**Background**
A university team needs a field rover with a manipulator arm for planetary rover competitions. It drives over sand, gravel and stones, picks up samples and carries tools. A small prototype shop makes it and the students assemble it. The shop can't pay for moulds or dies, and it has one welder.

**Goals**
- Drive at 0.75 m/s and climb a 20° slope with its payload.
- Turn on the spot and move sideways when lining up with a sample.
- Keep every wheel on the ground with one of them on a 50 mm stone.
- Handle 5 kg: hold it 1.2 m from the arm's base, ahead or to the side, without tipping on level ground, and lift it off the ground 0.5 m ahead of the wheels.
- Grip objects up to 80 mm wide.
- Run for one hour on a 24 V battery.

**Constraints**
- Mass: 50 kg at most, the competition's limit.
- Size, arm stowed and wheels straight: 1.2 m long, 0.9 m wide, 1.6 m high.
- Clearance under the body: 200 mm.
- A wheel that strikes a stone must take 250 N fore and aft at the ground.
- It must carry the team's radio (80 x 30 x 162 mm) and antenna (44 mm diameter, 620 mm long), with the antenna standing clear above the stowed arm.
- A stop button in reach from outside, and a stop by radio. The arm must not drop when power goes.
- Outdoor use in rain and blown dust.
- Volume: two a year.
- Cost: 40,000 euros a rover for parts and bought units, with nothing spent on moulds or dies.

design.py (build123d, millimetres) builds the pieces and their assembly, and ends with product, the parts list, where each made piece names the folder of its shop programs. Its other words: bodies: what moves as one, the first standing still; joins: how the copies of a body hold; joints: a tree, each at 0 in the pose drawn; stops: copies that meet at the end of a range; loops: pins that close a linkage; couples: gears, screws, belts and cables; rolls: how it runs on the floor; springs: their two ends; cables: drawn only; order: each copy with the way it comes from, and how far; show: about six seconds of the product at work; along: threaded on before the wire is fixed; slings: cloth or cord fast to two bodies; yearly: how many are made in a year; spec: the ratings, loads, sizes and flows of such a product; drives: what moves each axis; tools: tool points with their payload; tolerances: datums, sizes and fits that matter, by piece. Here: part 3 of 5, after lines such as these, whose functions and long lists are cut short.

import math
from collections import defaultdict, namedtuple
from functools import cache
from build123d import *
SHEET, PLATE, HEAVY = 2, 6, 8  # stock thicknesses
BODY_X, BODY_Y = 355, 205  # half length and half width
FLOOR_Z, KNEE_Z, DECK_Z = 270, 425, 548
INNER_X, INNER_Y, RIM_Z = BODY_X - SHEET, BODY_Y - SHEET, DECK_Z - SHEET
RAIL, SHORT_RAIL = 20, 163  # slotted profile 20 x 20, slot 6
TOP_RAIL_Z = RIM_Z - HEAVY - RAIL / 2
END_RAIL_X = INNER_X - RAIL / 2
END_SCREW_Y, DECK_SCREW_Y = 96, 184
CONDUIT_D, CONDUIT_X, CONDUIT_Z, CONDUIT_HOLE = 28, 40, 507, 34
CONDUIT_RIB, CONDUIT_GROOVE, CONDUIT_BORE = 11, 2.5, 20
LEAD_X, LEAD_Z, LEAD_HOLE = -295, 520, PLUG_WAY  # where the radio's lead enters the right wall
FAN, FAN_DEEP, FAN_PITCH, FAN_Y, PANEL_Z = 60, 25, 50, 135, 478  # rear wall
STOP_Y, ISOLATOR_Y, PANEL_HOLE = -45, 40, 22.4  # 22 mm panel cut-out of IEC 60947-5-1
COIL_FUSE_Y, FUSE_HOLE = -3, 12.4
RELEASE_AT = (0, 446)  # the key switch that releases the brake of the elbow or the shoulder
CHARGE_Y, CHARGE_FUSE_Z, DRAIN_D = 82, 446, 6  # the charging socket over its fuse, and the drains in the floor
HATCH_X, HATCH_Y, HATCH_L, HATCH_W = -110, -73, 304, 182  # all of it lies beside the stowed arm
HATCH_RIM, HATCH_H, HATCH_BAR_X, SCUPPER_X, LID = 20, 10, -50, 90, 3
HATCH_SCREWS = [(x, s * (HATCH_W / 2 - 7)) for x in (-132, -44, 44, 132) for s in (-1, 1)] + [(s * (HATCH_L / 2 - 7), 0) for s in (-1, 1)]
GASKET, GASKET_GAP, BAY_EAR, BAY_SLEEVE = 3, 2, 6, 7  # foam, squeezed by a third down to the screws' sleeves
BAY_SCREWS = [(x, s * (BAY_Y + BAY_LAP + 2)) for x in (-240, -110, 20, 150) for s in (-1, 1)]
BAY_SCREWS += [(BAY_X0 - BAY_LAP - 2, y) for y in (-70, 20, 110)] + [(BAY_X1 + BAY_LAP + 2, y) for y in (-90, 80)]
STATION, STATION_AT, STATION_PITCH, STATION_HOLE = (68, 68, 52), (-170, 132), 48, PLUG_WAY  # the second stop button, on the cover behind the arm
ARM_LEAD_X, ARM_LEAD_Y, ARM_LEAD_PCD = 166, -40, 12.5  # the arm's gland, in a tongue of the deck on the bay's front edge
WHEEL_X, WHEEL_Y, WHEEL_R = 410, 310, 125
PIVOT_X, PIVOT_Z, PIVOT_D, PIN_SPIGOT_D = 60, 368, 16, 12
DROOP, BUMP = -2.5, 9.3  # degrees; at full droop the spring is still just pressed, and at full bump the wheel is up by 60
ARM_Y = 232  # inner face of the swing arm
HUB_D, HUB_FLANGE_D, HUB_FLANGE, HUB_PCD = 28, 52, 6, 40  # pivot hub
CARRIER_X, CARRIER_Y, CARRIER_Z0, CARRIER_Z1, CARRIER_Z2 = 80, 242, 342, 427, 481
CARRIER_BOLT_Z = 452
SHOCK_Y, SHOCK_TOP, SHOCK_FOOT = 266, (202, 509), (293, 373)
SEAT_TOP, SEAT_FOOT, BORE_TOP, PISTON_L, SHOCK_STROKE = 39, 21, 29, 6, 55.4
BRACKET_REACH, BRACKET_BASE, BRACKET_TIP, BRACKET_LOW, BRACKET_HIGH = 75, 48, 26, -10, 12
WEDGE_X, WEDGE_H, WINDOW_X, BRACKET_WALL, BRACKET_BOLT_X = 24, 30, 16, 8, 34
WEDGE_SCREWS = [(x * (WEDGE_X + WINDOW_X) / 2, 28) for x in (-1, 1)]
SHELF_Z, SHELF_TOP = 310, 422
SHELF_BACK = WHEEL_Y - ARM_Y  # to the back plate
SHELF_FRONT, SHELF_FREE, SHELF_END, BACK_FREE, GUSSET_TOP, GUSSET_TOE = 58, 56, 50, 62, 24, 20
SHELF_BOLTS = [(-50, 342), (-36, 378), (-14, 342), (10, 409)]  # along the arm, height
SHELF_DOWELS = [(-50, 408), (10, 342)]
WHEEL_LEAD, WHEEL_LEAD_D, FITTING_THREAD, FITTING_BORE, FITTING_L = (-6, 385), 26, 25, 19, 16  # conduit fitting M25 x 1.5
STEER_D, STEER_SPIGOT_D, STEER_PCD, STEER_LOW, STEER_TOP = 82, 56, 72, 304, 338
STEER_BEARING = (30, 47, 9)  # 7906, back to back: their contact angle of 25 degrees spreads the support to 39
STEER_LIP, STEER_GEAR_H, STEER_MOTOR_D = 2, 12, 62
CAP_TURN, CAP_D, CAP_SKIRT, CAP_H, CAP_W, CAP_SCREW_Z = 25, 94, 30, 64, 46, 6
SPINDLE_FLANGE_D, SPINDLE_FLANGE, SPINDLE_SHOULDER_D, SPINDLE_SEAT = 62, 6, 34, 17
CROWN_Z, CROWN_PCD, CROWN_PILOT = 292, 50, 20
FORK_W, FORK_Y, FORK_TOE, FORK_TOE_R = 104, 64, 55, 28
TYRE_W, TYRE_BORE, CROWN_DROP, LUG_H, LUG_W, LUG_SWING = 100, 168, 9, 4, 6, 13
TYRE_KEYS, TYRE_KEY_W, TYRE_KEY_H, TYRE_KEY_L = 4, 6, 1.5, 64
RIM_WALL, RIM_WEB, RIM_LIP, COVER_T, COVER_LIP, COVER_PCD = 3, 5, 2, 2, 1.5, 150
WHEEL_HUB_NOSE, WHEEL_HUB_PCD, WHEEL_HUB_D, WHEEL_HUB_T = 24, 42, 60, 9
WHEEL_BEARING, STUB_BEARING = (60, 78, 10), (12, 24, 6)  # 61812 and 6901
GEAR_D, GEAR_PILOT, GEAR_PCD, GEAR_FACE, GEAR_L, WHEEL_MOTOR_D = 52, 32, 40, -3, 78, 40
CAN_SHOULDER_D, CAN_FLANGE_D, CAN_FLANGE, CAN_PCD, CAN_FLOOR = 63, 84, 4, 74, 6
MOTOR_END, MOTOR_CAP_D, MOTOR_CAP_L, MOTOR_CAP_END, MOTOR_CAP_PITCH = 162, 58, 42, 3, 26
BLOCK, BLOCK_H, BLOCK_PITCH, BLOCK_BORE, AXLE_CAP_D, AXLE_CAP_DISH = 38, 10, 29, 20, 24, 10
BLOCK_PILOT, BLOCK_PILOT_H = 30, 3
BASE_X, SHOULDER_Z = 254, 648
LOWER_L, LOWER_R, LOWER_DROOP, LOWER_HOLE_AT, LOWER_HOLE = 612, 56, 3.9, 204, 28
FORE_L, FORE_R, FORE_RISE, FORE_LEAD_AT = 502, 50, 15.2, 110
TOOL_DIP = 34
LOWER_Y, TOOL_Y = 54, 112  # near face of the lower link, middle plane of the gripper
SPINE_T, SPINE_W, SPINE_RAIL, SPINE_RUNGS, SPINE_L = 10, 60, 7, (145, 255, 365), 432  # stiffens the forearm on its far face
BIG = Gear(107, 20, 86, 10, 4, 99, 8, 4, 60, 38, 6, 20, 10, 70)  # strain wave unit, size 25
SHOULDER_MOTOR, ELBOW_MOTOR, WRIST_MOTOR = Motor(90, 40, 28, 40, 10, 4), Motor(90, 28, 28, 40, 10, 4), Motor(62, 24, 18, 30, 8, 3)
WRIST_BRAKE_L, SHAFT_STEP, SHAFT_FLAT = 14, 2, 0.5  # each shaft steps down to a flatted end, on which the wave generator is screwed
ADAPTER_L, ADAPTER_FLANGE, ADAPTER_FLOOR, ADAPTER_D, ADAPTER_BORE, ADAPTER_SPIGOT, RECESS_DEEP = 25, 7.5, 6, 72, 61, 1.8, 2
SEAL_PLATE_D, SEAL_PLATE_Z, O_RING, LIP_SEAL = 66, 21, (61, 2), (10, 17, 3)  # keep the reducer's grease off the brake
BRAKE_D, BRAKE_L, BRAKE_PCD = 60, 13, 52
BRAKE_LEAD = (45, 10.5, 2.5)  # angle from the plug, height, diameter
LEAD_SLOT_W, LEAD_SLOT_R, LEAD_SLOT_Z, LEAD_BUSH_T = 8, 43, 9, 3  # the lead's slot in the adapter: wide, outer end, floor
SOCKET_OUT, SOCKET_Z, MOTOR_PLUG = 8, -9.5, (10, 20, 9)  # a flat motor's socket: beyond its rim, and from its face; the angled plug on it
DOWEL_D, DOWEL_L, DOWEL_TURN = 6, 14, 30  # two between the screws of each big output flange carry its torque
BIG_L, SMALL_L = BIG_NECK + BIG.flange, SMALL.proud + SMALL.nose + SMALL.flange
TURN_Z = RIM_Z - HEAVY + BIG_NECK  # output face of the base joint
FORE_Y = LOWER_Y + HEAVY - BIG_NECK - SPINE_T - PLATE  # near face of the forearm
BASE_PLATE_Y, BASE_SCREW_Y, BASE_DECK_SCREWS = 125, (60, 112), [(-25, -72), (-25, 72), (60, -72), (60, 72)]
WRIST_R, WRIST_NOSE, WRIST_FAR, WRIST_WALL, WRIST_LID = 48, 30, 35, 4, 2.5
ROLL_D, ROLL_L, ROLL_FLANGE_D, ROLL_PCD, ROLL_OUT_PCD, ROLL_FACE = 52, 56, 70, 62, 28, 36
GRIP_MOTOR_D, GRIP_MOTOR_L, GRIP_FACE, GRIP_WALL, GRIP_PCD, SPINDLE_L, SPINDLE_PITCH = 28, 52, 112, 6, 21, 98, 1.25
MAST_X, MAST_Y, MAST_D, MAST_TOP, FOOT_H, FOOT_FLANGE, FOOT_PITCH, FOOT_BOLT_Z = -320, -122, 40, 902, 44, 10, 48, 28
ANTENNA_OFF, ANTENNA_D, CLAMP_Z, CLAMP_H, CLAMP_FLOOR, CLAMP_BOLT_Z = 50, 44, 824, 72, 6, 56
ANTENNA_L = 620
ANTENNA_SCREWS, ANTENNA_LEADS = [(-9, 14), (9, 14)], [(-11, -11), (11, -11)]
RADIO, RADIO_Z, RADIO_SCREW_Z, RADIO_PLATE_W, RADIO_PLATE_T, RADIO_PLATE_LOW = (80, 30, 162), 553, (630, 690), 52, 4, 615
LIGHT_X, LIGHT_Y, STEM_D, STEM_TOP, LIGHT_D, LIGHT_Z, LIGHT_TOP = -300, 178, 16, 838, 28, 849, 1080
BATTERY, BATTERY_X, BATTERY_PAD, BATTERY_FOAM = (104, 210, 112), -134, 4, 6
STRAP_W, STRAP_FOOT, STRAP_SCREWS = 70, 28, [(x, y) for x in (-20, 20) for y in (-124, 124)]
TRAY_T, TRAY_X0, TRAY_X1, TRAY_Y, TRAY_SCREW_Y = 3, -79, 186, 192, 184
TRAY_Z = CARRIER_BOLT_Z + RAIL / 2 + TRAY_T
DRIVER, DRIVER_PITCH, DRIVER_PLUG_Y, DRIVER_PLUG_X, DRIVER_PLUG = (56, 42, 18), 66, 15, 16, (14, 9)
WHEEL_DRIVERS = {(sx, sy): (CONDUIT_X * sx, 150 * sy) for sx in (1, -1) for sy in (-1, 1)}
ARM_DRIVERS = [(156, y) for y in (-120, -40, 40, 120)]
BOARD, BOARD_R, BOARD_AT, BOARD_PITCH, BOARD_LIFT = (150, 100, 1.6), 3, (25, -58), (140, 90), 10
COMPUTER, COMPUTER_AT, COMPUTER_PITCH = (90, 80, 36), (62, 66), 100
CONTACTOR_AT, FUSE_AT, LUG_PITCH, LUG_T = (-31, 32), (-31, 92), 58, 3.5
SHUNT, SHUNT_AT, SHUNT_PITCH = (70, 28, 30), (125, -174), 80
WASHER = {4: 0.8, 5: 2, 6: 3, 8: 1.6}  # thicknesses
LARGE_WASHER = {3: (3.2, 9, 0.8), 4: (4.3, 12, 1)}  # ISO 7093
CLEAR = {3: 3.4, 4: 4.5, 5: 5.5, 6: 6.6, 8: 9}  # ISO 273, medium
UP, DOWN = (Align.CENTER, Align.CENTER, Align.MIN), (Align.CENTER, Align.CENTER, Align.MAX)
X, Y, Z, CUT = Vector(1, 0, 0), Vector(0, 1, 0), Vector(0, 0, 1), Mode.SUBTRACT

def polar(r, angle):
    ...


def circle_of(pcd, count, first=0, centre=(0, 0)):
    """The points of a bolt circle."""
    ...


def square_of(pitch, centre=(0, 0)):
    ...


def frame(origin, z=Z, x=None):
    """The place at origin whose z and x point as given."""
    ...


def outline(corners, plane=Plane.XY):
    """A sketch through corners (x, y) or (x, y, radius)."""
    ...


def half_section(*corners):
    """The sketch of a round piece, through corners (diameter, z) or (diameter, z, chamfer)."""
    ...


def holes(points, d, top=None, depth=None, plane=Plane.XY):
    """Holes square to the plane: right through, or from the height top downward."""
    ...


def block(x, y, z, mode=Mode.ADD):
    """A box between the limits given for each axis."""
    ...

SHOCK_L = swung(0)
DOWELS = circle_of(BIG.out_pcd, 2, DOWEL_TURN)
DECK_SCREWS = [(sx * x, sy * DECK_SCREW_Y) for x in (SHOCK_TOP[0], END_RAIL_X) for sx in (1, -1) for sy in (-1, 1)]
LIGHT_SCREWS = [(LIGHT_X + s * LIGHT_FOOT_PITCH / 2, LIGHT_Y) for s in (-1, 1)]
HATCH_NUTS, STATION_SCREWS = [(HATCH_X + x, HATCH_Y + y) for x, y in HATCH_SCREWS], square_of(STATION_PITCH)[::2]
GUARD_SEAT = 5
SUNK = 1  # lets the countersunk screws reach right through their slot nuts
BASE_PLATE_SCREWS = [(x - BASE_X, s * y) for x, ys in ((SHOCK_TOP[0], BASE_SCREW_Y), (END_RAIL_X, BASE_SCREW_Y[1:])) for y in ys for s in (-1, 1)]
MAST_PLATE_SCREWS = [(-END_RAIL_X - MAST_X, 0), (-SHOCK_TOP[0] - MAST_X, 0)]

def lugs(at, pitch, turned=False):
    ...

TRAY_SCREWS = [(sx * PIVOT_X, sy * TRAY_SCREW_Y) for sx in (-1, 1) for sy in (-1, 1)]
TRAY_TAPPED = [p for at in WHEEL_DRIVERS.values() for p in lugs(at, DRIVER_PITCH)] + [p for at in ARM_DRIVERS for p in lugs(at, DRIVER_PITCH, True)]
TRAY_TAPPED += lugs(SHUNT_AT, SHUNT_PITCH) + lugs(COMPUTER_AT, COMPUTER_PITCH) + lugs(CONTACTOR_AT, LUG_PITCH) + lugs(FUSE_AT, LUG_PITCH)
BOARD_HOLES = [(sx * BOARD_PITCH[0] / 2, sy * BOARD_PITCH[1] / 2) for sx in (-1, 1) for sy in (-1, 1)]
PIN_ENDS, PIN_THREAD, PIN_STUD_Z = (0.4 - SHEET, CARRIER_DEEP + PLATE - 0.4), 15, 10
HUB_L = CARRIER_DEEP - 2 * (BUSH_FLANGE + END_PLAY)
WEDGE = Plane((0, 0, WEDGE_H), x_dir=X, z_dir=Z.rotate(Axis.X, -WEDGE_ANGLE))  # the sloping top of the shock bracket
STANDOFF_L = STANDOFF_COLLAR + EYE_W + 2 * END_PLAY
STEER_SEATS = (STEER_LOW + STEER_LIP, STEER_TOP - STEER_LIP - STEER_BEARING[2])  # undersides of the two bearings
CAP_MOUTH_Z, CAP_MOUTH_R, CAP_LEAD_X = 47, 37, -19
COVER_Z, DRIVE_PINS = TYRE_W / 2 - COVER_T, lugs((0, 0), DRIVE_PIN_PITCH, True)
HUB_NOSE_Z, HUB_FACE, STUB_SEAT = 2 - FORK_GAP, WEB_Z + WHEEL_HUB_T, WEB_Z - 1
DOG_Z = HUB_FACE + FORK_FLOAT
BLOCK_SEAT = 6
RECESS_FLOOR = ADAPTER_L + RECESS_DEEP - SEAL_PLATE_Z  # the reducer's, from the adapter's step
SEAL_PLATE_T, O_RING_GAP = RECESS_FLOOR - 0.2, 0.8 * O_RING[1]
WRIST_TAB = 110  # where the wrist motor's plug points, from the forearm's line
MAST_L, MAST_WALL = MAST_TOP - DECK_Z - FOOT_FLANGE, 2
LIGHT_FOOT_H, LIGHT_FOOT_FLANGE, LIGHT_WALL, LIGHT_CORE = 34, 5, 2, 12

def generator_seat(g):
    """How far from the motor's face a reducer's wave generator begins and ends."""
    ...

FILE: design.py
def make_wave_generator(g):
    """It stands on the shoulder of the motor's shaft at z = 0."""
    bore, hub = g.shaft - SHAFT_STEP, g.flange / 2
    with BuildPart() as generator:
        revolve(half_section((0, 0), (g.out_d - 2.8, 0), (g.out_d - 2.8, 6), (g.out_d - 16, 6), (g.out_d - 16, 4), (18, 4), (18, hub), (0, hub)))
        with BuildSketch():
            Circle(bore / 2 + 0.01)
            with Locations((bore - SHAFT_FLAT + 0.02, 0)):
                Rectangle(bore, bore, mode=CUT)
        extrude(amount=hub, mode=CUT)
    return generator.part


SOCKET_END = SOCKET_Z - MOTOR_PLUG[2] / 2


def make_motor_plug():
    """Keyed and latched; it stands on its socket at x = 0."""
    with BuildPart() as plug:
        Box(*MOTOR_PLUG, align=(Align.MIN, Align.CENTER, Align.CENTER))
        fillet(plug.edges().filter_by(Axis.Y).group_by(Axis.X)[-1], 2)
    return plug.part


def make_stator(m):
    """Flange, Hall board with its socket, and the wound teeth of a flat motor; its face is z = 0."""
    with BuildPart() as stator:
        revolve(half_section((m.shaft + 0.2, 1.8), (m.pilot - 0.04, 1.8, 0.3), (m.pilot - 0.04, 0), (m.d, 0), (m.d, -5), (m.pcd + 8, -5), (m.pcd + 8, -9), (m.d / 2.5, -9), (m.d / 2.5, 5 - m.length), (m.shaft + 0.2, 5 - m.length)))
        with Locations((0, 0, -10)), PolarLocations(m.d / 4, 12):
            Box(m.d / 2 - 14, m.d / 9, m.length - 15, align=DOWN)
        block((m.d / 2 - 4, m.d / 2 + SOCKET_OUT), (-11, 11), (-5, 0))
        block((m.d / 2 + 1, m.d / 2 + SOCKET_OUT), (-10, 10), (SOCKET_END, -5))
        if m is WRIST_MOTOR:  # this one stands in the weather, in a closed can
            revolve(half_section((m.d - 2, -5), (m.d, -5), (m.d, -m.length - 2), (m.shaft, -m.length - 2), (m.shaft, -m.length - 0.5), (m.d - 2, -m.length - 0.5)))
        holes(circle_of(m.pcd, 3, 60), 4, depth=8)
    return stator.part


BRAKE_KEY, END_THREAD = (3, 6.2), 10  # DIN 6885, width and height from the axis


def make_rotor(m, g):
    """The vented bell with its magnets, and the shaft, which ends in the wave generator of the reducer g."""
    (seat, hub), bell = generator_seat(g), m.d - 3 * (m is WRIST_MOTOR)
    shaft, stub, end = m.shaft - 0.02, m.shaft - SHAFT_STEP - 0.02, hub - 0.5
    with BuildPart() as rotor:
        revolve(half_section((0, end), (stub, end, 0.3), (stub, seat), (shaft, seat, 0.3), (shaft, 3 - m.length), (m.d - 10, 3 - m.length), (m.d - 10, -6), (bell, -6), (bell, -m.length, 1.5), (0, -m.length)))
        block((stub / 2 - SHAFT_FLAT, m.shaft), (-m.shaft, m.shaft), (seat, end), CUT)
        if g is BIG:
            block((0, BRAKE_KEY[1]), (-BRAKE_KEY[0] / 2, BRAKE_KEY[0] / 2), (ADAPTER_FLOOR + 3, ADAPTER_FLOOR + BRAKE_L - 1))
        holes([(0, 0)], m.end_screw, end, END_THREAD)
        holes(circle_of(0.62 * m.d, 6), m.d / 7, 3 - m.length, 3)
    return rotor.part


def make_wrist_brake():
    """In the motor's rear housing. It closes without power, and holds 32 N m at the wrist."""
    top = -WRIST_MOTOR.length - 2
    with BuildPart() as brake:
        revolve(half_section((0, top), (WRIST_MOTOR.d, top, 0.5), (WRIST_MOTOR.d, top - WRIST_BRAKE_L, 2), (0, top - WRIST_BRAKE_L)))
    return brake.part


BRAKE_SEAT = 11


def make_brake():
    """Coil, springs and armature; it stands on z = 0."""
    with BuildPart() as brake:
        revolve(half_section((18.4, 0), (BRAKE_D, 0), (BRAKE_D, BRAKE_L, 0.5), (18.4, BRAKE_L), (18.4, 11), (44.4, 11), (44.4, 7.6), (18.4, 7.6)))
        holes(circle_of(BRAKE_PCD, 3), CLEAR[3])
        holes(circle_of(BRAKE_PCD, 3), 6, BRAKE_L, BRAKE_L - BRAKE_SEAT)
    return brake.part


def make_brake_disc():
    with BuildPart() as disc:
        revolve(half_section((0, 2), (18, 2), (18, 7.8), (44, 7.8), (44, 10.8), (18, 10.8), (18, BRAKE_L), (0, BRAKE_L)))
        holes([(0, 0)], BIG.shaft + 0.02)
        block((0, BRAKE_KEY[1] + 0.2), (-BRAKE_KEY[0] / 2 - 0.02, BRAKE_KEY[0] / 2 + 0.02), (0, BRAKE_L), CUT)
    return disc.part


ROLL_FLANGE = WRIST_NOSE - ROLL_FACE  # the underside of the roll drive's flange


def make_roll_drive():
    """Its output face is z = 0."""
    with BuildPart() as case:
        revolve(half_section((40.4, -2), (ROLL_FLANGE_D, -2, 0.5), (ROLL_FLANGE_D, ROLL_FLANGE), (ROLL_D, ROLL_FLANGE), (ROLL_D, ROLL_FLANGE - ROLL_L + 6, 2), (30, ROLL_FLANGE - ROLL_L + 6), (30, ROLL_FLANGE - ROLL_L),
                             (13.4, ROLL_FLANGE - ROLL_L), (13.4, -12.2), (40.4, -12.2)))
        holes(circle_of(ROLL_PCD, 4, 45), CLEAR[3])
    return case.part


def make_roll_output():
    """Hollow, for the gripper's lead."""
    with BuildPart() as output:
        revolve(half_section((10, 0), (40, 0), (40, -12), (13, -12), (13, ROLL_FLANGE - ROLL_L), (10, ROLL_FLANGE - ROLL_L)))
        holes(circle_of(ROLL_OUT_PCD, 4, 45), 4, depth=10)
    return output.part


def make_grip_motor():
    """Its face is z = 0."""
    with BuildPart() as case:
        revolve(half_section((8.4, 3), (12, 3), (12, 0), (GRIP_MOTOR_D, 0, 0.5), (GRIP_MOTOR_D, -26), (GRIP_MOTOR_D - 4, -26), (GRIP_MOTOR_D - 4, -GRIP_MOTOR_L, 1), (0, -GRIP_MOTOR_L), (0, -10.2), (8.4, -10.2)))
        holes(circle_of(GRIP_PCD, 2), 3, depth=8)
    return case.part


def make_grip_spindle():
    with BuildPart() as spindle:
        revolve(half_section((0, -10), (8, -10), (8, SPINDLE_L, 0.8), (0, SPINDLE_L)))
    return spindle.part


BATTERY_PLUG = (BATTERY[0] / 2 - 9, 82, BATTERY[2] + 8)


def make_battery():
    (x, y, z), (u, v, top) = BATTERY, BATTERY_PLUG
    with BuildPart() as battery:
        Box(x, y, z, align=UP)
        fillet(battery.edges(), 4)
        block((u - 5, u + 5), (v - 12, v + 12), (z - 2, top))
    return battery.part


def lug_plate(pitch, wide):
    """The foot of a unit that two M3 screws hold on the tray."""
    with BuildSketch() as foot:
        RectangleRounded(pitch + 8, wide, 3)
    extrude(foot.sketch, LUG_T)
    holes(lugs((0, 0), pitch), CLEAR[3])


def make_motor_driver():
    """Its keyed sockets look up: supply, bus and the outlet to an actuator at -y, the motor's at +y."""
    x, y, z = DRIVER
    with BuildPart() as driver:
        lug_plate(DRIVER_PITCH, y)
        Box(x, y, z - 5, align=UP)
        with GridLocations(DRIVER_PLUG_X, 2 * DRIVER_PLUG_Y, 3, 2):
            Box(*DRIVER_PLUG, z, align=UP)
        with GridLocations(7, 0, 7, 1):
            Box(2, 16, z, align=UP)
    return driver.part


def make_computer():
    x, y, z = COMPUTER
    with BuildPart() as computer:
        lug_plate(COMPUTER_PITCH, y - 20)
        Box(x, y, z, align=UP)
        with Locations((0, 0, z)), GridLocations(8, 0, 10, 1):
            Box(4, y, 10, align=DOWN, mode=CUT)
    return computer.part


def make_shunt_regulator():
    """Burns what the motors feed back while the battery can't take it."""
    x, y, z = SHUNT
    with BuildPart() as shunt:
        lug_plate(SHUNT_PITCH, y)
        Box(x, y, z, align=UP)
        with Locations((8, 0, z)), GridLocations(8, 0, 6, 1):
            Box(4, y, 10, align=DOWN, mode=CUT)
    return shunt.part


CONTACTOR, FUSE, SWITCH = (22, 50), (30, 26), (13, -50)  # pitch of the two studs, and the height of their ends
STUD_L = 8


def studs(pitch, end, turned=False):
    with Locations(*[(x, y, end - math.copysign(STUD_L / 2, end)) for x, y in lugs((0, 0), pitch, turned)]):
        Cylinder(3, STUD_L)


def make_contactor():
    with BuildPart() as contactor:
        lug_plate(LUG_PITCH, 24)
        Cylinder(20, CONTACTOR[1] - STUD_L, align=UP)
        block((-8, 8), (0, 24), (8, 18))
        studs(*CONTACTOR)
    return contactor.part


def make_main_fuse():
    with BuildPart() as fuse:
        lug_plate(LUG_PITCH, 24)
        Box(46, 22, FUSE[1] - STUD_L, align=UP)
        studs(*FUSE)
    return fuse.part


def make_fan():
    """It blows along z."""
    with BuildPart() as fan:
        with BuildSketch():
            RectangleRounded(FAN, FAN, 4)
            Circle(FAN / 2 - 2, mode=CUT)
        extrude(amount=FAN_DEEP)
        Cylinder(13, FAN_DEEP, align=UP)
        with Locations((0, 0, FAN_DEEP - 2)), PolarLocations(20, 4):
            Box(18, 3, 2, align=UP)
        with Locations((0, 0, 11)), PolarLocations(19, 7):
            Box(15, 18, 1.2, rotation=(45, 0, 0))
        holes(square_of(FAN_PITCH), CLEAR[4])
    return fan.part


FAN_SLOTS = [(y, 2 * math.sqrt(27**2 - y**2)) for y in range(-20, 21, 8)]  # height, length


def make_fan_guard():
    with BuildPart() as guard:
        with BuildSketch():
            RectangleRounded(FAN + 4, FAN + 4, 4)
            for y, length in FAN_SLOTS:
                with Locations((0, y)):
                    SlotOverall(length, 5, mode=CUT)
        extrude(amount=4)
        holes(square_of(FAN_PITCH), CLEAR[4])
    return guard.part


def make_fan_filter():
    """A guard with a filter mat, and over each slot a louvre that opens downward and sheds the rain."""
    guard = make_fan_guard()
    with BuildPart() as grille:
        add(guard)
        for y, length in FAN_SLOTS:
            extrude(outline([(y + 4, 4), (y - 3, 12), (y - 3, 4)], Plane.YZ), length / 2 + 1.5, both=True)
            extrude(outline([(y + 2.8, 4), (y - 3, 10.5), (y - 3, 4)], Plane.YZ), length / 2 + 0.5, both=True, mode=CUT)
    return grille.part


def switch_stem():
    """Keeps a head or key in its switch, whose top is z = 0."""
    with BuildPart() as stem:
        revolve(half_section((0, 0), (10, 0), (10, -3), (14, -3), (14, -6), (0, -6)))
    return stem.part

def make_panel_switch():
    """The body of the stop button and of the isolator; the wall's outer face is z = 0."""
    stem = switch_stem()
    with BuildPart() as switch:
        revolve(half_section((0, SWITCH[1] + STUD_L), (20, SWITCH[1] + STUD_L), (20, -14), (22, -14), (22, 0), (32, 0), (32, 9, 1.5), (0, 9)))
        studs(*SWITCH)
        with Locations((0, 0, 9)):
            add(stem, mode=CUT)
    return switch.part


def make_release_switch():
    """Two terminals for its supply, and one for each brake's loop."""
    body = make_panel_switch()
    with BuildPart() as switch:
        add(body)
        studs(*SWITCH, turned=True)
    return switch.part


def make_release_key():
    stem = switch_stem()
    with BuildPart() as key:
        Cylinder(7, 2, align=UP)
        extrude(outline([(-4, 2), (4, 2), (11, 8, 2), (11, 22, 5), (-11, 22, 5), (-11, 8, 2)], Plane.XZ), 1.5, both=True)
        add(stem)
    return key.part


def make_stop_station():
    """Stands on z = 0; its plug looks down through the cover."""
    (x, y, z), stem = STATION, switch_stem()
    with BuildPart() as station:
        with BuildSketch():
            RectangleRounded(x, y, 6)
        extrude(amount=z)
        fillet(station.edges().group_by(Axis.Z)[-1], 3)
        Cylinder(STATION_HOLE / 2 - 1, 8, align=DOWN)
        holes(STATION_SCREWS, 4, 10, 10)
        with Locations((0, 0, z)):
            add(stem, mode=CUT)
    return station.part


def make_charge_socket():
    """With its dust cap on; the wall's outer face is z = 0."""
    with BuildPart() as socket:
        revolve(half_section((0, SWITCH[1] + STUD_L), (20, SWITCH[1] + STUD_L), (20, -14), (22, -14), (22, 0), (30, 0), (30, 3), (26, 3), (26, 16, 1.5), (0, 16)))
        studs(*SWITCH)
    return socket.part


PANEL_FUSE = (7, -40)


def make_panel_fuse():
    """Its cap unscrews from outside; the wall's outer face is z = 0."""
    pitch, end = PANEL_FUSE
    with BuildPart() as holder:
        revolve(half_section((0, end + 6), (11, end + 6), (11, -12), (12, -12), (12, 0), (16, 0), (16, 3), (13, 3), (13, 11, 1), (0, 11)))
        with Locations(*[(x, y, end) for x, y in lugs((0, 0), pitch)]):
            Box(0.8, 4.8, 6, align=UP)
    return holder.part


def make_stop_head():
    stem = switch_stem()
    with BuildPart() as head:
        revolve(half_section((0, 0), (18, 0), (18, 9), (40, 11), (40, 17), (30, 21), (0, 22)))
        add(stem)
    return head.part


def make_isolator_key():
    stem = switch_stem()
    with BuildPart() as key:
        Cylinder(10, 5, align=UP)
        block((-20, 20), (-3, 3), (5, 19))
        add(stem)
    return key.part


RADIO_PLUGS = [(-27, -15), (27, -15)]


def make_radio():
    """Its back is y = 0 and its foot z = 0; the cap over the socket ends at the seam."""
    w, d, h = RADIO
    with BuildPart() as radio:
        with BuildSketch():
            with Locations((0, -d / 2)):
                RectangleRounded(w, d, 8)
        extrude(amount=h)
        fillet(radio.edges().group_by(Axis.Z)[-1], 3)
        with BuildSketch(Plane.XY.offset(42)):
            with Locations((0, -d / 2)):
                Rectangle(w + 2, d + 2)
                RectangleRounded(w - 1.6, d - 1.6, 7.2, mode=CUT)
        extrude(amount=1, mode=CUT)
        with Locations(*[(x, y, h) for x, y in RADIO_PLUGS]):
            Cone(7, 4, 22, align=UP)
        holes([(0, z - RADIO_Z) for z in RADIO_SCREW_Z], 4, 10, 10, Plane.XZ)
    return radio.part


def make_antenna():
    with BuildPart() as antenna:
        revolve(half_section((0, 0), (ANTENNA_D, 0, 0.6), (ANTENNA_D, ANTENNA_L, 5), (0, ANTENNA_L)))
        with Locations(*ANTENNA_LEADS):
            Cylinder(3.5, 12, align=DOWN)
        holes(ANTENNA_SCREWS, 4, 10, 10)
    return antenna.part


def make_mast_plug():
    plug = MAST_D - 2 * MAST_WALL + 0.08
    with BuildPart() as cap:
        revolve(half_section((plug - 4, -12), (plug, -12, 1), (plug, 0), (MAST_D, 0), (MAST_D, 6, 1.5), (0, 6), (0, 3), (plug - 4, 3)))
    return cap.part


def make_camera():
    """Its stalk stands on z = 0, and it looks along z."""
    with BuildPart() as camera:
        Cylinder(6, 14, align=UP)
        block((-11, 11), (-11, 11), (14, 34))
        revolve(half_section((0, 34), (14, 34), (14, 40, 0.5), (10, 40), (0, 39)))
        holes([(0, 0)], 5, 10, 10)
    return camera.part


def make_led_core():
    """A strip of LEDs wound on a core."""
    length, count = LIGHT_TOP - LIGHT_Z, 30
    with BuildPart() as core:
        revolve(half_section((0, 0), (LIGHT_CORE, 0), (LIGHT_CORE, 9), (18, 9), (18, length - 2), (LIGHT_CORE, length - 2), (LIGHT_CORE, length + 3), (0, length + 3)))
        with Locations(*[Rot(0, 0, 80 * k) * Pos(9, 0, 16 + k * (length - 26) / (count - 1)) for k in range(count)]):
            Box(3, 5, 5)
    return core.part


def centre_line(path):
    return Edge.make_spline(path, tangents=[path[1] - path[0], path[-1] - path[-2]])


def make_conduit(path, d=CONDUIT_D, rib=CONDUIT_RIB, bore=CONDUIT_BORE):
    """Corrugated hose as it hangs along the path, which is given in the rover's frame; its bore is smooth."""
    line = centre_line(path)
    ribs = round(line.length / rib)
    crest, root = d / 2, d / 2 - CONDUIT_GROOVE
    outside = [(0, crest)] + [((k + part) / ribs, r) for k in range(ribs) for part, r in ((0.25, crest), (0.5, root), (0.75, crest))] + [(1, crest)]
    inside = [(k / ribs, bore / 2) for k in range(ribs + 1)]
    with BuildPart() as conduit:
        for rings, mode in ((outside, Mode.ADD), (inside, CUT)):
            seam, sections = Vector(1, 0, 0), []
            for at, r in rings:
                way = line % at
                seam = (seam - way * seam.dot(way)).normalized()
                sections.append(Face(Wire.make_circle(r, Plane(line @ at, seam, way))))
            loft(sections, ruled=True, mode=mode, clean=False)
    return conduit.part


# ================================================================ where the copies stand, and in which order they go in
PLACES, BODIES, JOINS = defaultdict(list), defaultdict(list, chassis=[]), []
JOINTS, LOOPS, STOPS, COUPLES, SPRINGS, DRIVES, WHEELS = [], [], [], [], [], [], []
FLIP = Rot(180, 0, 0)


def copy(piece, place, body="chassis"):
    """Notes one more copy of the piece, and gives its name."""
    PLACES[piece].append(place)
    BODIES[body].append(name := f"{piece}-{len(PLACES[piece])}")
    return name


def point(place, x=0, y=0, z=0):
    return (place * Pos(x, y, z)).position


def axis(place):
    return point(place, z=1) - place.position


def put(names, way=None, travel=60):
    """One step of the order: the copies come from that way."""
    names = [names] if isinstance(names, str) else names
    return [{"put": names, "from": way, "travel": travel} if way is not None else {"put": names}]


def group(name, steps, way, travel):
    """Steps that are built aside, and then go in as one."""
    return [{"group": name, "steps": steps}, *put("@" + name, way, travel)]


def fasten(piece, place, points, z=0, body="chassis", flip=False, clear=6):
    """Screws, nuts or washers at points of the place, bearing at the height z; they come in along their axis."""
    places = [place * Pos(x, y, z) * (FLIP if flip else Rot()) for x, y in points]
    length = piece.rpartition("x")[2]
    return put([copy(piece, p, body) for p in places], axis(places[0]), clear + (float(length) if length[0].isdigit() else 10))


def join(how, *names):
    JOINS.extend([names[0], other, how] for other in names[1:])


def joint(name, on, moves, at, way, limits=None, kind="hinge", **more):
    JOINTS.append({"name": name, "type": kind, "on": on, "moves": moves, "at": at, "axis": way, **({"range": limits} if limits else {}), **more})


def upright(origin, z):
    """The place whose z is level and whose y is up."""
    return frame(origin, z, Z.cross(z))


def bearing(kind, place, inner_body, outer_body):
    return [copy(f"{kind} inner ring", place, inner_body), copy(f"{kind} outer ring", place, outer_body)]


ORIGIN, ONE, CAPS = Pos(0, 0, 0), [(0, 0)], {}
CORNERS = {"front right": (1, -1), "front left": (1, 1), "rear right": (-1, -1), "rear left": (-1, 1)}


def rail(name, x, z, top=(), wall=(), side=0):
    """A cross rail, or a short one at that side, with slot nuts at these y in its top slot and in the slot toward the end wall."""
    steps = put(copy("Short rail", frame((x, side * INNER_Y, z), Y * -side, X)) if side else copy("Rail", frame((x, 0, z), Y, X)))
    for way, ys in ((Z, top), (X * math.copysign(1, x), wall)):
        for y in sorted(ys):
            steps += put(copy("Slot nut", frame(Vector(x, y, z) + way * RAIL / 2, way, Y)), Y, INNER_Y - y + 10)
    return group(name, steps, Z, DECK_Z - z + 20) if top else [{**steps[0], "from": Z, "travel": DECK_Z - z + 20}]


def rear_wall(y, z=PANEL_Z):
    return upright((-BODY_X, y, z), -X)


def tub_steps():
    """The welded tub, what is screwed to its rear wall, and the battery."""
    hull = copy("Hull", ORIGIN)
    steps = put(hull)
    for piece, s in (("Right wall", -1), ("Left wall", 1)):
        wall = copy(piece, upright((0, s * (BODY_Y - SHEET / 2), 0), -Y))
        join("weld", hull, wall)  # TIG, stitched
        steps += put(wall, Y * s)
    for sx, sy in CORNERS.values():
        grommet = copy("Conduit grommet", upright((sx * CONDUIT_X, sy * BODY_Y, CONDUIT_Z), Y * sy))
        join("snap", grommet, "Right wall-1" if sy < 0 else "Left wall-1")
        steps += put(grommet, Y * sy, 10)
    join("snap", grommet := copy("Lead grommet", upright((LEAD_X, -BODY_Y, LEAD_Z), -Y)), "Right wall-1")
    steps += put(grommet, -Y, 10)
    for y in (-FAN_Y, FAN_Y):
        wall = rear_wall(y)
        inner = wall * Pos(0, 0, -SHEET - FAN_DEEP)
        fan = inner if y > 0 else wall * Pos(0, 0, -SHEET) * FLIP  # the right fan draws air in, and the left one blows it out
        steps += put(copy("Fan", fan), X, 30) + put(copy("Fan filter", wall), -X, 20) + fasten("Button screw M4x45", wall, square_of(FAN_PITCH), 4)
        steps += put(copy("Fan guard", inner * FLIP), X, 20) + fasten("Lock nut M4", inner * FLIP, square_of(FAN_PITCH), 4)
    for at, body, *heads in (((STOP_Y,), "Stop switch", "Stop head"), ((ISOLATOR_Y,), "Isolator", "Isolator key"), ((CHARGE_Y,), "Charge socket"), (RELEASE_AT, "Release switch", "Release key")):
        wall = rear_wall(*at)
        steps += put([copy(body, wall)] + [copy(head, wall * Pos(0, 0, 9)) for head in heads], -X, 60) + put(copy("Panel nut", wall * Pos(0, 0, -SHEET) * FLIP), X, 50)
    for piece, wall in (("Coil fuse", rear_wall(COIL_FUSE_Y)), ("Charge fuse", rear_wall(CHARGE_Y, CHARGE_FUSE_Z))):
        steps += put(copy(piece, wall), -X, 50) + put(copy("Fuse nut", wall * Pos(0, 0, -SHEET) * FLIP), X, 50)
    floor = Pos(BATTERY_X, 0, FLOOR_Z + SHEET)
    pad, strap = copy("Battery pad", floor * Pos(0, 0, SHEET + BATTERY[2] + BATTERY_PAD) * FLIP), copy("Battery strap", floor * Pos(0, 0, SHEET))
    join("glue", pad, strap)
    nuts = fasten("Clinch nut M5", floor, STRAP_SCREWS, 2 * SHEET)
    join("press", strap, *nuts[0]["put"])
    steps += put(copy("Battery tray", floor), Z, 290) + put(copy("Battery", floor * Pos(0, 0, SHEET)), Z, 290) + group("strap", put(strap) + nuts + put(pad, -Z, 120), Z, 290)
    return steps + fasten("Button screw M5x10", floor, STRAP_SCREWS, -SHEET, flip=True)


def pivot_place(sx, sy):
    return upright((sx * PIVOT_X, sy * BODY_Y, PIVOT_Z), Y * sy)


def bracket_steps(sx, sy):
    """A shock bracket, whose middle screw goes into the end of a rail."""
    out = Y * sy
    wall = frame((sx * SHOCK_TOP[0], sy * BODY_Y, SHOCK_TOP[1]), Z, out.cross(Z))
    outward = upright(wall.position, out)
    steps = put(copy("Shock bracket", wall), out, 20) + fasten("Cap screw M6x25", outward, [(0, TOP_RAIL_Z - SHOCK_TOP[1])], BRACKET_WALL)
    steps += fasten("Button screw M6x16", outward, [(-BRACKET_BOLT_X, 0), (BRACKET_BOLT_X, 0)], -SHEET, flip=True)
    return steps + put(copy("Bracket top", wall * WEDGE.location), out + Z, 20) + fasten("Button screw M3x8", wall * WEDGE.location, WEDGE_SCREWS, SHEET)


def frame_steps():
    """The cross rails; each is screwed fast as soon as it is in."""
    steps, deck = [], (-DECK_SCREW_Y, DECK_SCREW_Y)
    for s, side in ((-1, "right"), (1, "left")):
        steps += rail(f"{side} shock rail", SHOCK_TOP[0], TOP_RAIL_Z, [s * y for y in (*BASE_SCREW_Y, DECK_SCREW_Y)], side=s) + bracket_steps(1, s)
    steps += rail("rear shock rail", -SHOCK_TOP[0], TOP_RAIL_Z, (*deck, MAST_Y)) + bracket_steps(-1, -1) + bracket_steps(-1, 1)
    for s, end, more in ((1, "front", (-BASE_SCREW_Y[1], BASE_SCREW_Y[1])), (-1, "rear", (MAST_Y,))):
        steps += rail(f"{end} pivot rail", s * PIVOT_X, PIVOT_Z)
        for sy, side in ((-1, "right"), (1, "left")):
            pivot = pivot_place(s, sy)
            steps += group(f"{end} {side} pin", put(copy("Pivot pin", pivot)) + put(copy("Set screw M6x25", pivot * Pos(0, 0, PIN_STUD_Z)), Y * -sy, 20), Y * sy, 25)
        steps += rail(f"{end} end rail", s * END_RAIL_X, TOP_RAIL_Z, deck + more, (-END_SCREW_Y, END_SCREW_Y))
        wall, screws = upright((s * BODY_X, 0, TOP_RAIL_Z), X * s), lugs((0, 0), 2 * END_SCREW_Y)
        steps += fasten("Washer M5", wall, screws) + fasten("Button screw M5x8", wall, screws, 1)
    return steps


def wheel_steps(name, sx, sy):
    """The wheel goes into the fork and runs in two bearings of its own. Its drive slides in last, from inboard, and comes out again by four screws.
    With the can in its bearing the wheel turns freely, and is turned until the dog drops into the slider."""
    fork, wheel, inboard = f"{name} fork", f"{name} wheel", Y * -sy
    hub = frame((sx * WHEEL_X, sy * WHEEL_Y, WHEEL_R), inboard, X)
    outer, motor = hub * Pos(0, 0, -FORK_Y) * FLIP, hub * Rot(0, 0, 45 * (sy - 1))
    rim, tyre, cover, centre, stub, shaft = (copy(piece, hub, wheel) for piece in ("Rim", "Tyre", "Hub cover", "Wheel hub", "Stub axle", "Wheel shaft"))
    big, small = bearing("Wheel bearing", hub * Pos(0, 0, COVER_Z - WHEEL_BEARING[2]), fork, wheel), bearing("Stub bearing", outer * Pos(0, 0, -BLOCK_PILOT_H), wheel, fork)
    can, case, brake = copy("Motor can", hub, fork), copy("Wheel gearmotor", motor, fork), copy("Wheel brake", motor, fork)
    axle_block, cap = copy("Axle block", outer, fork), copy("Axle cap", outer * Pos(0, 0, BLOCK_H), fork)
    pins = [copy("Drive pin", hub * Pos(x, y, -TYRE_W / 2), wheel) for x, y in DRIVE_PINS]
    join("glue", axle_block, cap)  # silicone sealant, which lets go when the cap is prised off
    for pair in ((centre, *pins), (cover, big[1]), (axle_block, small[1])):
        join("press", *pair)
    screws = circle_of(WHEEL_HUB_PCD, 4, 45)
    drum = put(rim) + group(f"{name} hub", put(centre) + put(pins, inboard, 20), inboard, 110) + fasten("Heavy washer M5", hub, screws, -TYRE_W / 2, wheel, True)
    drum += fasten("Button screw M5x16", hub, screws, -TYRE_W / 2 - WASHER[5], wheel, True) + put(copy("Coupling slider", hub * Pos(0, 0, DOG_Z - 0.25), wheel), inboard, 100) + put(tyre, inboard, 110)
    drum += group(f"{name} hub cover", put(cover) + put(big, -inboard, 20), inboard, 20) + fasten("Tapping screw 3.5x13", hub, circle_of(COVER_PCD, TYRE_KEYS, 45), TYRE_W / 2, wheel)
    drive = put(can) + put([case, brake, shaft], inboard, 120) + fasten("Button screw M5x14", hub, circle_of(GEAR_PCD, 4), GEAR_FACE - CAN_FLOOR, fork, True)
    drive += put(copy("Drive dog", hub * Pos(0, 0, DOG_Z), wheel), -inboard, 25)
    drive += fasten("Heavy washer M5", hub, ONE, DOG_Z, wheel, True) + fasten("Button screw M5x12", hub, ONE, DOG_Z - WASHER[5], wheel, True)
    drive += put(copy("Motor cap", motor, fork), inboard, 50) + fasten("Button screw M3x8", motor, circle_of(MOTOR_CAP_PITCH, 2), MOTOR_END + MOTOR_CAP_END, fork)
    ring = STUB_BEARING[2] - BLOCK_PILOT_H
    steps = group(f"{name} drum", drum, -Z, 200) + put(stub, -inboard, 30) + fasten("Heavy washer M5", hub, ONE, STUB_SEAT, wheel) + fasten("Button screw M5x12", hub, ONE, STUB_SEAT + WASHER[5], wheel)
    steps += group(f"{name} axle block", put(axle_block) + put(small, inboard, 15), -inboard, 20) + fasten("Cap screw M3x12", outer, square_of(BLOCK_PITCH), BLOCK_SEAT, fork)
    steps += fasten("Heavy washer M5", outer, ONE, ring, wheel) + fasten("Button screw M5x12", outer, ONE, ring + WASHER[5], wheel) + put(cap, -inboard, 12)
    steps += group(f"{name} drive", drive, inboard, 120) + fasten("Cap screw M4x10", hub, circle_of(CAN_PCD, 4, 45), FORK_Y + CAN_FLANGE, fork, clear=16)
    joint(wheel, fork, wheel, hub.position, Y)
    WHEELS.append([wheel, tyre])
    DRIVES.append({"joint": wheel, "by": [case, shaft], "rated": 10, "peak": 24, "speed": 390, "brake": True})  # 0.21 N m x 66 x 0.75
    return steps


def steering_steps(name, sx, sy):
    """The shelf with its steering head and the fork."""
    arm, fork, fore, inboard = f"{name} arm", f"{name} fork", X * sx, Y * -sy
    centre = Vector(sx * WHEEL_X, sy * WHEEL_Y)
    shelf = copy("Shelf", frame(centre + Z * (SHELF_Z - PLATE / 2), fore.cross(inboard), fore), arm)
    back = copy("Shelf back", frame(centre + inboard * (SHELF_BACK + PLATE / 2), fore.cross(Z), fore), arm)
    gusset = copy("Gusset", frame(centre + fore * (SHELF_END + PLATE / 2), inboard.cross(Z), inboard), arm)
    join("weld", shelf, back, gusset)  # TIG fillets
    join("weld", back, gusset)
    head = frame(centre, Z, fore * polar(1, CAP_TURN)[0] + inboard * polar(1, CAP_TURN)[1])
    top, crown_top = head * Pos(0, 0, STEER_TOP), Pos(centre + Z * CROWN_Z)
    bearings = [bearing("Steering bearing", head * Pos(0, 0, z), fork, arm) for z in STEER_SEATS]
    housing, spindle, seal = copy("Steering housing", head * Pos(0, 0, SHELF_Z), arm), copy("Steering spindle", crown_top, fork), copy("Steering seal", crown_top * Pos(0, 0, SPINDLE_FLANGE), fork)
    case, output = copy("Steering actuator", top, arm), copy("Steering output", Pos(centre + Z * STEER_TOP), fork)
    join("press", spindle, seal, *(rings[0] for rings in bearings))
    steps = put(shelf) + put(back, inboard, 20) + put(gusset, fore, 20) + put(housing, Z, 120)
    between = head * Pos(0, 0, STEER_SEATS[0] + STEER_BEARING[2])
    steps += put(bearings[0], Z, 40) + group(f"{name} spindle", put(spindle) + put(seal, Z, 45), -Z, 50)
    steps += put([copy("Bearing spacer", between, arm), copy("Inner spacer", between, fork)], Z, 30) + put(bearings[1], Z, 20) + put([case, output], Z, 40) + fasten("Cap screw M4x45", top, circle_of(STEER_PCD, 4, 45), STEER_GEAR_H, arm)
    steps += put(copy("Heavy washer M5", crown_top * Pos(0, 0, SPINDLE_SEAT) * FLIP, fork), -Z, 30) + put(copy("Cap screw M5x16", crown_top * Pos(0, 0, SPINDLE_SEAT - WASHER[5]) * FLIP, fork), -Z, 45)
    CAPS[name] = copy("Steering cap" if sx != sy else "Mirrored steering cap", top, arm), top
    side = top * Pos(CAP_LEAD_X, 0, CAP_MOUTH_Z) * Rot(90 * sx * sy, 0, 0) * Pos(0, 0, CAP_W / 2)
    join("snap", grommet := copy("Cap grommet", side, arm), CAPS[name][0])
    steps += group(f"{name} cap", put(CAPS[name][0]) + put(grommet, axis(side), 10), Z, 90)
    for turn in (90, -90):
        steps += fasten("Button screw M3x10", top * Pos(0, 0, CAP_SCREW_Z) * Rot(turn, 0, 0), ONE, CAP_D / 2, arm)
    crown = copy("Fork crown", crown_top * Pos(0, 0, -PLATE / 2), fork)
    legs = [copy(piece, upright(centre + Z * WHEEL_R + inboard * s * FORK_Y, inboard * s), fork) for piece, s in (("Outer leg", -1), ("Inner leg", 1))]
    webs = [copy("Fork web", upright(centre + X * s * (FORK_W - PLATE) / 2 + Z * (CROWN_Z - PLATE), X), fork) for s in (-1, 1)]
    join("weld", crown, *legs, *webs)  # TIG, from the outside
    for leg in legs:
        join("weld", leg, *webs)
    steps += group(f"{name} fork", put(crown) + put(webs, -Z, 20) + put(legs[0], -inboard, 20) + put(legs[1], inboard, 20), -Z, 20)
    joint(f"{name} steering", arm, fork, centre + Z * CROWN_Z, Z, [-100, 100])
    DRIVES.append({"joint": f"{name} steering", "by": [case, output], "rated": 10, "peak": 25, "speed": 90})  # 0.27 N m x 50 x 0.75
    return steps + fasten("Cap screw M5x12", crown_top, circle_of(CROWN_PCD, 6), -PLATE, fork, True)


def leg_steps(name, sx, sy):
    """A swing arm with all that it carries goes onto its pin."""
    arm, fore, out = f"{name} arm", X * sx, Y * sy
    pivot = pivot_place(sx, sy)
    face = pivot * Pos(0, 0, ARM_Y - BODY_Y)
    hub = copy("Pivot hub", face, arm)
    bushes = [copy("Pivot bush", face * place, arm) for place in (Pos(0, 0, HEAVY), Pos(0, 0, HEAVY - HUB_L) * FLIP)]
    join("press", hub, *bushes)
    blade = put(plate := copy("Swing arm", frame(point(face, z=HEAVY / 2), fore.cross(Z), fore), arm)) + put(hub, -out, 20) + fasten("Cap screw M4x14", face, circle_of(HUB_PCD, 4, 45), -HUB_FLANGE, arm, True)
    blade += put(bushes[0], out, 20) + put(bushes[1], -out, 20)
    back = frame((sx * WHEEL_X, sy * (ARM_Y - PLATE), 0), -out, X)
    bolts = [(sx * x, z * sy) for x, z in SHELF_BOLTS]
    dowels = [copy("Dowel", back * Pos(sx * x, sy * z, -DOWEL_L), arm) for x, z in SHELF_DOWELS]
    join("press", plate, *dowels)
    mouth = back * Pos(sx * WHEEL_LEAD[0], sy * WHEEL_LEAD[1])
    join("press", fitting := copy("Conduit fitting", mouth, arm), seal := copy("Fitting seal", mouth * Pos(0, 0, -PLATE - HEAVY) * FLIP, arm))
    steps = steering_steps(name, sx, sy) + group(f"{name} blade", blade, Z, 120) + put(dowels, -out, 20) + fasten("Button screw M6x14", back, bolts, 0, arm)
    steps += put(fitting, -out, 20) + put(seal, out, 12) + wheel_steps(name, sx, sy)
    joint(f"{name} swing", "chassis", arm, pivot.position, Y * -sx, [DROOP, BUMP])
    return group(f"{name} leg", steps, out, 60)


def shock_steps(name, sx, sy):
    arm, body, rod, out = f"{name} arm", f"{name} shock", f"{name} shock rod", Y * sy
    eye, foot = (Vector(sx * x, sy * SHOCK_Y, z) for x, z in (SHOCK_TOP, SHOCK_FOOT))
    line = (eye - foot).normalized()
    shock, outward, stud = frame(eye, line, Y.cross(line)), upright(eye - out * (SHOCK_Y - BODY_Y), out), upright(foot - out * (SHOCK_Y - ARM_Y - HEAVY), out)
    parts = [copy("Shock head", shock, body), copy("Shock cylinder", shock, body), copy("Shock rod", shock, rod), copy("Shock spring", shock * Pos(0, 0, SEAT_FOOT - SHOCK_L), body),
             copy("Shock packer", shock * Pos(0, 0, SEAT_FOOT - SHOCK_L), rod)]
    unit = put(parts) + put(copy("Shock sleeve", upright(eye, out)), out, 20) + put(copy("Shock standoff", stud, arm), -out, 20)
    steps = [{"group": f"{name} shock unit", "steps": unit}, {"put": [f"@{name} shock unit"], "path": [Z * -20, out * 70]}] + fasten("Button screw M8x30", outward, ONE, BRACKET_REACH)
    steps += fasten("Washer M8", stud, ONE, STANDOFF_L, arm) + fasten("Button screw M8x55", stud, ONE, STANDOFF_L + WASHER[8], arm) + put(copy("Lock nut M8", stud * Pos(0, 0, -HEAVY) * FLIP, arm), -out, 14)
    joint(f"{name} shock", "chassis", body, eye, Y)
    joint(f"{name} stroke", body, rod, foot, -line, kind="slide")
    LOOPS.append({"between": [rod, arm], "at": foot, "axis": Y})
    SPRINGS.append({"copy": parts[3], "from": [body, eye - line * SEAT_TOP], "to": [rod, foot + line * SEAT_FOOT]})
    STOPS.extend({"joint": f"{name} swing", "at": end, "between": [meets, parts[1]]} for end, meets in ((DROOP, parts[2]), (BUMP, parts[4])))
    return steps


def running_gear_steps():
    steps, carriers = [], [upright((0, sy * (CARRIER_Y + PLATE), 0), Y * -sy) for sy in (-1, 1)]
    for name, (sx, sy) in CORNERS.items():
        steps += leg_steps(name, sx, sy)
    for carrier in carriers:
        pins = lugs((0, PIVOT_Z), 2 * PIVOT_X)
        steps += put(copy("Pivot carrier", carrier), -axis(carrier), 50) + fasten("Heavy washer M6", carrier, pins, flip=True) + fasten("Button screw M6x16", carrier, pins, -WASHER[6], flip=True)
    for s, end in ((1, "front"), (-1, "rear")):
        steps += rail(f"{end} tray rail", s * PIVOT_X, CARRIER_BOLT_Z, (-TRAY_SCREW_Y, TRAY_SCREW_Y))
        for carrier in carriers:
            bolt = [(-s * PIVOT_X * axis(carrier).Y, CARRIER_BOLT_Z)]
            steps += fasten("Heavy washer M6", carrier, bolt, flip=True) + fasten("Button screw M6x60", carrier, bolt, -WASHER[6], flip=True)
    for name, (sx, sy) in CORNERS.items():
        steps += shock_steps(name, sx, sy)
    return steps


TRAY, BOARD_PLACE = Pos(0, 0, TRAY_Z), Pos(*BOARD_AT, TRAY_Z - TRAY_T + BOARD_LIFT)
DRIVERS = {name: TRAY * Pos(*WHEEL_DRIVERS[sx, sy]) * Rot(0, 0, 90 - 90 * sy) for name, (sx, sy) in CORNERS.items()}
DRIVERS |= {name: TRAY * Pos(*at) * Rot(0, 0, -90) for name, at in zip(("wrist", "shoulder", "elbow", "base"), ARM_DRIVERS)}


def tray_steps():
    tray = copy("Tray", TRAY * Pos(0, 0, -TRAY_T))
    standoffs = [copy("Standoff", BOARD_PLACE * Pos(x, y, -BOARD_LIFT)) for x, y in BOARD_HOLES]
    join("press", tray, *standoffs)
    units = [copy("Motor driver", place) for place in DRIVERS.values()] + [copy(piece, TRAY * Pos(*at)) for piece, at in (("Computer", COMPUTER_AT), ("Contactor", CONTACTOR_AT), ("Main fuse", FUSE_AT), ("Shunt regulator", SHUNT_AT))]
    steps = put(tray) + put(standoffs, -Z, 15) + put(units, Z, 20) + fasten("Cap screw M3x8", TRAY, TRAY_TAPPED, LUG_T)
    steps += put(copy("Power board", BOARD_PLACE), Z, 50) + fasten("Cap screw M3x6", BOARD_PLACE, BOARD_HOLES, BOARD[2])
    return group("electronics", steps, Z, 100) + fasten("Button screw M5x8", TRAY, TRAY_SCREWS)


AFT, FORE, TOOL = (X.rotate(Axis.Y, angle) for angle in (180 - LOWER_DROOP, -FORE_RISE, TOOL_DIP))
SHOULDER = Vector(BASE_X, 0, SHOULDER_Z)
ELBOW = SHOULDER + AFT * LOWER_L
WRIST = ELBOW + FORE * FORE_L
BASE = Pos(BASE_X, 0, TURN_Z)
LOWER, FOREARM = frame(SHOULDER + Y * LOWER_Y, Y, AFT), frame(ELBOW + Y * (FORE_Y + PLATE), -Y, FORE)
ELBOW_FLANGE, ELBOW_COVER = FOREARM * Pos(0, 0, -SPINE_T), LOWER * Pos(LOWER_L, 0, HEAVY) * Rot(0, 0, 180)
HOUSING, PALM = frame(WRIST + Y * TOOL_Y, Y, TOOL), frame(WRIST + Y * TOOL_Y, -Y, TOOL)
GEARS = {"base": BASE * Rot(0, 0, 90), "shoulder": frame(LOWER.position, Y, -Z), "elbow": frame(ELBOW_FLANGE.position, -Y, -AFT)}  # x points to the motor's plug
MOTORS = {name: gear * Pos(0, 0, -BIG_L - ADAPTER_L) for name, gear in GEARS.items()}
MOTORS["wrist"] = FOREARM * Pos(FORE_L, 0, PLATE) * Rot(0, 0, WRIST_TAB) * FLIP
SHOULDER_PLUG = MOTORS["shoulder"] * Pos(SHOULDER_MOTOR.d / 2 + SOCKET_OUT, 0, SOCKET_Z)
WRIST_PLUG = MOTORS["wrist"] * Pos(WRIST_MOTOR.d / 2 + 5, 0, SOCKET_END) * Rot(0, 90, 0)


def geared_joint(name, on, moves, ratio, by, **rating):
    """The braked drive of an arm joint, whose rotor follows it through the reducer."""
    motor = MOTORS[name]
    joint(f"{name} rotor", on, f"{name} rotor", motor.position, next(j["axis"] for j in JOINTS if j["name"] == name))
    COUPLES.append({"follows": f"{name} rotor", "drive": name, "ratio": -ratio, "between": moves, "unit": True})
    DRIVES.append({"joint": name, "by": by, **rating, "brake": True})


def generator_steps(name, generator, g, screw):
    """An end screw draws the wave generator against the shaft's shoulder, which sets its depth in the flexspline."""
    motor, rotor, top = MOTORS[name], f"{name} rotor", generator_seat(g)[1]
    return put(generator, axis(motor), 15) + fasten(f"Large washer M{screw}", motor, ONE, top, rotor) + fasten(f"Button screw M{screw}x8", motor, ONE, top + LARGE_WASHER[screw][2], rotor)


def big_drive_steps(name, on, moves, output, motor_kind, **rating):
    """Two lists of steps: the reducer goes onto the link that carries it from behind; motor, brake, seals and wave generator go in as one."""
    gear, motor, rotor, behind = GEARS[name], MOTORS[name], f"{name} rotor", -axis(GEARS[name])
    floor, step = motor * Pos(0, 0, ADAPTER_FLOOR), motor * Pos(0, 0, SEAL_PLATE_Z)
    slot = motor * Rot(0, 0, BRAKE_LEAD[0]) * upright((ADAPTER_D / 2 - LEAD_BUSH_T, 0, LEAD_SLOT_Z), X)
    reducer, generator = [copy("Reducer 25", gear, on), copy("Flexspline 25", output, moves)], copy("Wave generator 25", motor * Pos(0, 0, generator_seat(BIG)[0]), rotor)
    by = [copy(f"{motor_kind} stator", motor, on), copy(f"{motor_kind} rotor", motor, rotor)]
    join("glue", adapter := copy("Motor adapter", motor, on), bush := copy("Lead bush", slot, on))  # set in sealant
    join("press", plate := copy("Seal plate", step, on), seal := copy("Lip seal", step * Pos(0, 0, SEAL_PLATE_T - LIP_SEAL[2]), on))
    plug = [copy("Shoulder motor plug", SHOULDER_PLUG, on)] if name == "shoulder" else []
    module = put(adapter) + put(by + plug, behind, 45) + fasten("Countersunk screw M4x12", motor, circle_of(ELBOW_MOTOR.pcd, 3, 60), ADAPTER_FLOOR, on)
    module += put([copy("Brake", floor, on), copy("Brake disc", floor, rotor)], -behind, 40) + fasten("Cap screw M3x16", floor, circle_of(BRAKE_PCD, 3), BRAKE_SEAT, on) + put(bush, -behind, 25)
    module += group(f"{name} seal plate", put(plate) + put(seal, -behind, 10) + put(copy("O-ring", step * Pos(0, 0, RECESS_FLOOR - O_RING_GAP / 2), on), -behind, 10), -behind, 25)
    module += generator_steps(name, generator, BIG, ELBOW_MOTOR.end_screw)
    geared_joint(name, on, [generator, reducer[1]], 160, by, **rating)
    return put(reducer, behind, 25), group(f"{name} motor", module, behind, 20) + fasten("Cap screw M4x35", gear, circle_of(BIG.pcd, BIG.bolts, 22.5), -BIG_L - ADAPTER_FLANGE, on, True)


def dowel_steps(place, thickness, body):
    """Two dowels, flush with a plate of that thickness, carry the torque of a big reducer's output flange. They are pressed before the motor goes in, over an anvil in the open cup."""
    flange = next(name for name in BODIES[body] if name.startswith("Flexspline 25"))
    dowels = [copy("Dowel", place * Pos(x, y, thickness - DOWEL_L), body) for x, y in DOWELS]
    join("press", flange, *dowels)
    return put(dowels, axis(place), 26)


def flange_screws(screw, place, thickness, body):
    return fasten(screw, place, circle_of(BIG.out_pcd, 6), thickness, body)


def gland_steps(piece, place, wall, body="chassis", *nut_way):
    return put(copy(piece, place, body), axis(place), 12) + [{"put": [copy(f"{piece} nut", place * Pos(0, 0, -wall) * FLIP, body)], "path": [axis(place) * -18, *nut_way]}]


BAY_COVER = Pos(0, 0, DECK_Z + GASKET_GAP)
STOP_STATION = BAY_COVER * Pos(*STATION_AT, SHEET)

def deck_steps():
    """The arm's base joint, the deck and what is screwed to it."""
    under, deck = Pos(0, 0, RIM_Z - HEAVY), Pos(0, 0, DECK_Z)
    joint("base", "chassis", "turret", BASE.position, Z, [-170, 170], after={"elbow": 70, "shoulder": 70})
    reducer, motor = big_drive_steps("base", "chassis", "turret", BASE, "Flat motor", rated=55, peak=110, speed=30)  # 0.46 N m x 160 x 0.75; the driver limits the peak
    base = put(copy("Arm base plate", under * Pos(BASE_X, 0))) + reducer + dowel_steps(BASE, HEAVY, "turret") + motor
    steps = group("arm base", base, Z, 100) + fasten("Countersunk screw M5x12", under * Pos(BASE_X, 0), BASE_PLATE_SCREWS, HEAVY - SUNK)
    steps += put(copy("Mast plate", under * Pos(MAST_X, MAST_Y)), Z, 20) + fasten("Countersunk screw M5x12", under * Pos(MAST_X, MAST_Y), MAST_PLATE_SCREWS, HEAVY - SUNK) + fasten("Deck spacer", under, DECK_SCREWS)
    sheet, gland = copy("Deck", Pos(0, 0, RIM_Z)), gland_steps("Deck gland", deck * Pos(ARM_LEAD_X, ARM_LEAD_Y), SHEET)
    nuts = fasten("Clinch nut M4", Pos(0, 0, RIM_Z), BAY_SCREWS + LIGHT_SCREWS, flip=True)
    join("press", sheet, *nuts[0]["put"])
    bare = [p for p in DECK_SCREWS if p[0] < END_RAIL_X]
    steps += group("deck", put(sheet) + nuts + gland, Z, 20) + fasten("Washer M5", deck, bare) + fasten("Button screw M5x8", deck, bare, 1)
    steps += fasten("Button screw M4x10", deck * Pos(BASE_X, 0), BASE_DECK_SCREWS)
    steps += put([copy("Corner guard", deck * Pos(BODY_X, s * BODY_Y) * Rot(0, 0, 45 * (s - 1))) for s in (-1, 1)], Z, 40) + fasten("Button screw M5x12", deck, [p for p in DECK_SCREWS if p[0] == END_RAIL_X], GUARD_SEAT)
    join("glue", sheet, gasket := copy("Bay gasket", deck))
    steps += put(gasket, Z, 10) + fasten("Cover sleeve", deck, BAY_SCREWS)
    cover, nuts, hatch = copy("Bay cover", BAY_COVER), fasten("Clinch nut M4", BAY_COVER, HATCH_NUTS, flip=True), BAY_COVER * Pos(HATCH_X, HATCH_Y, SHEET)
    join("press", cover, *nuts[0]["put"])
    join("glue", cover, bed := copy("Hatch gasket", hatch))
    lid = put(cover) + nuts + put(bed, Z, 10) + put(copy("Hatch lid", hatch * Pos(0, 0, GASKET_GAP)), Z, 20) + put(copy("Hatch frame", hatch), Z, 20) + fasten("Button screw M4x16", hatch, HATCH_SCREWS, HATCH_H)
    lid += put([copy("Stop station", STOP_STATION), copy("Station head", STOP_STATION * Pos(0, 0, STATION[2]))], Z, 20) + fasten("Button screw M4x10", STOP_STATION, STATION_SCREWS, -SHEET, flip=True)
    return steps + group("bay cover", lid, Z, 20) + fasten("Button screw M4x10", BAY_COVER, BAY_SCREWS, SHEET)


ROLL = frame(point(PALM, ROLL_FACE), TOOL, Y)
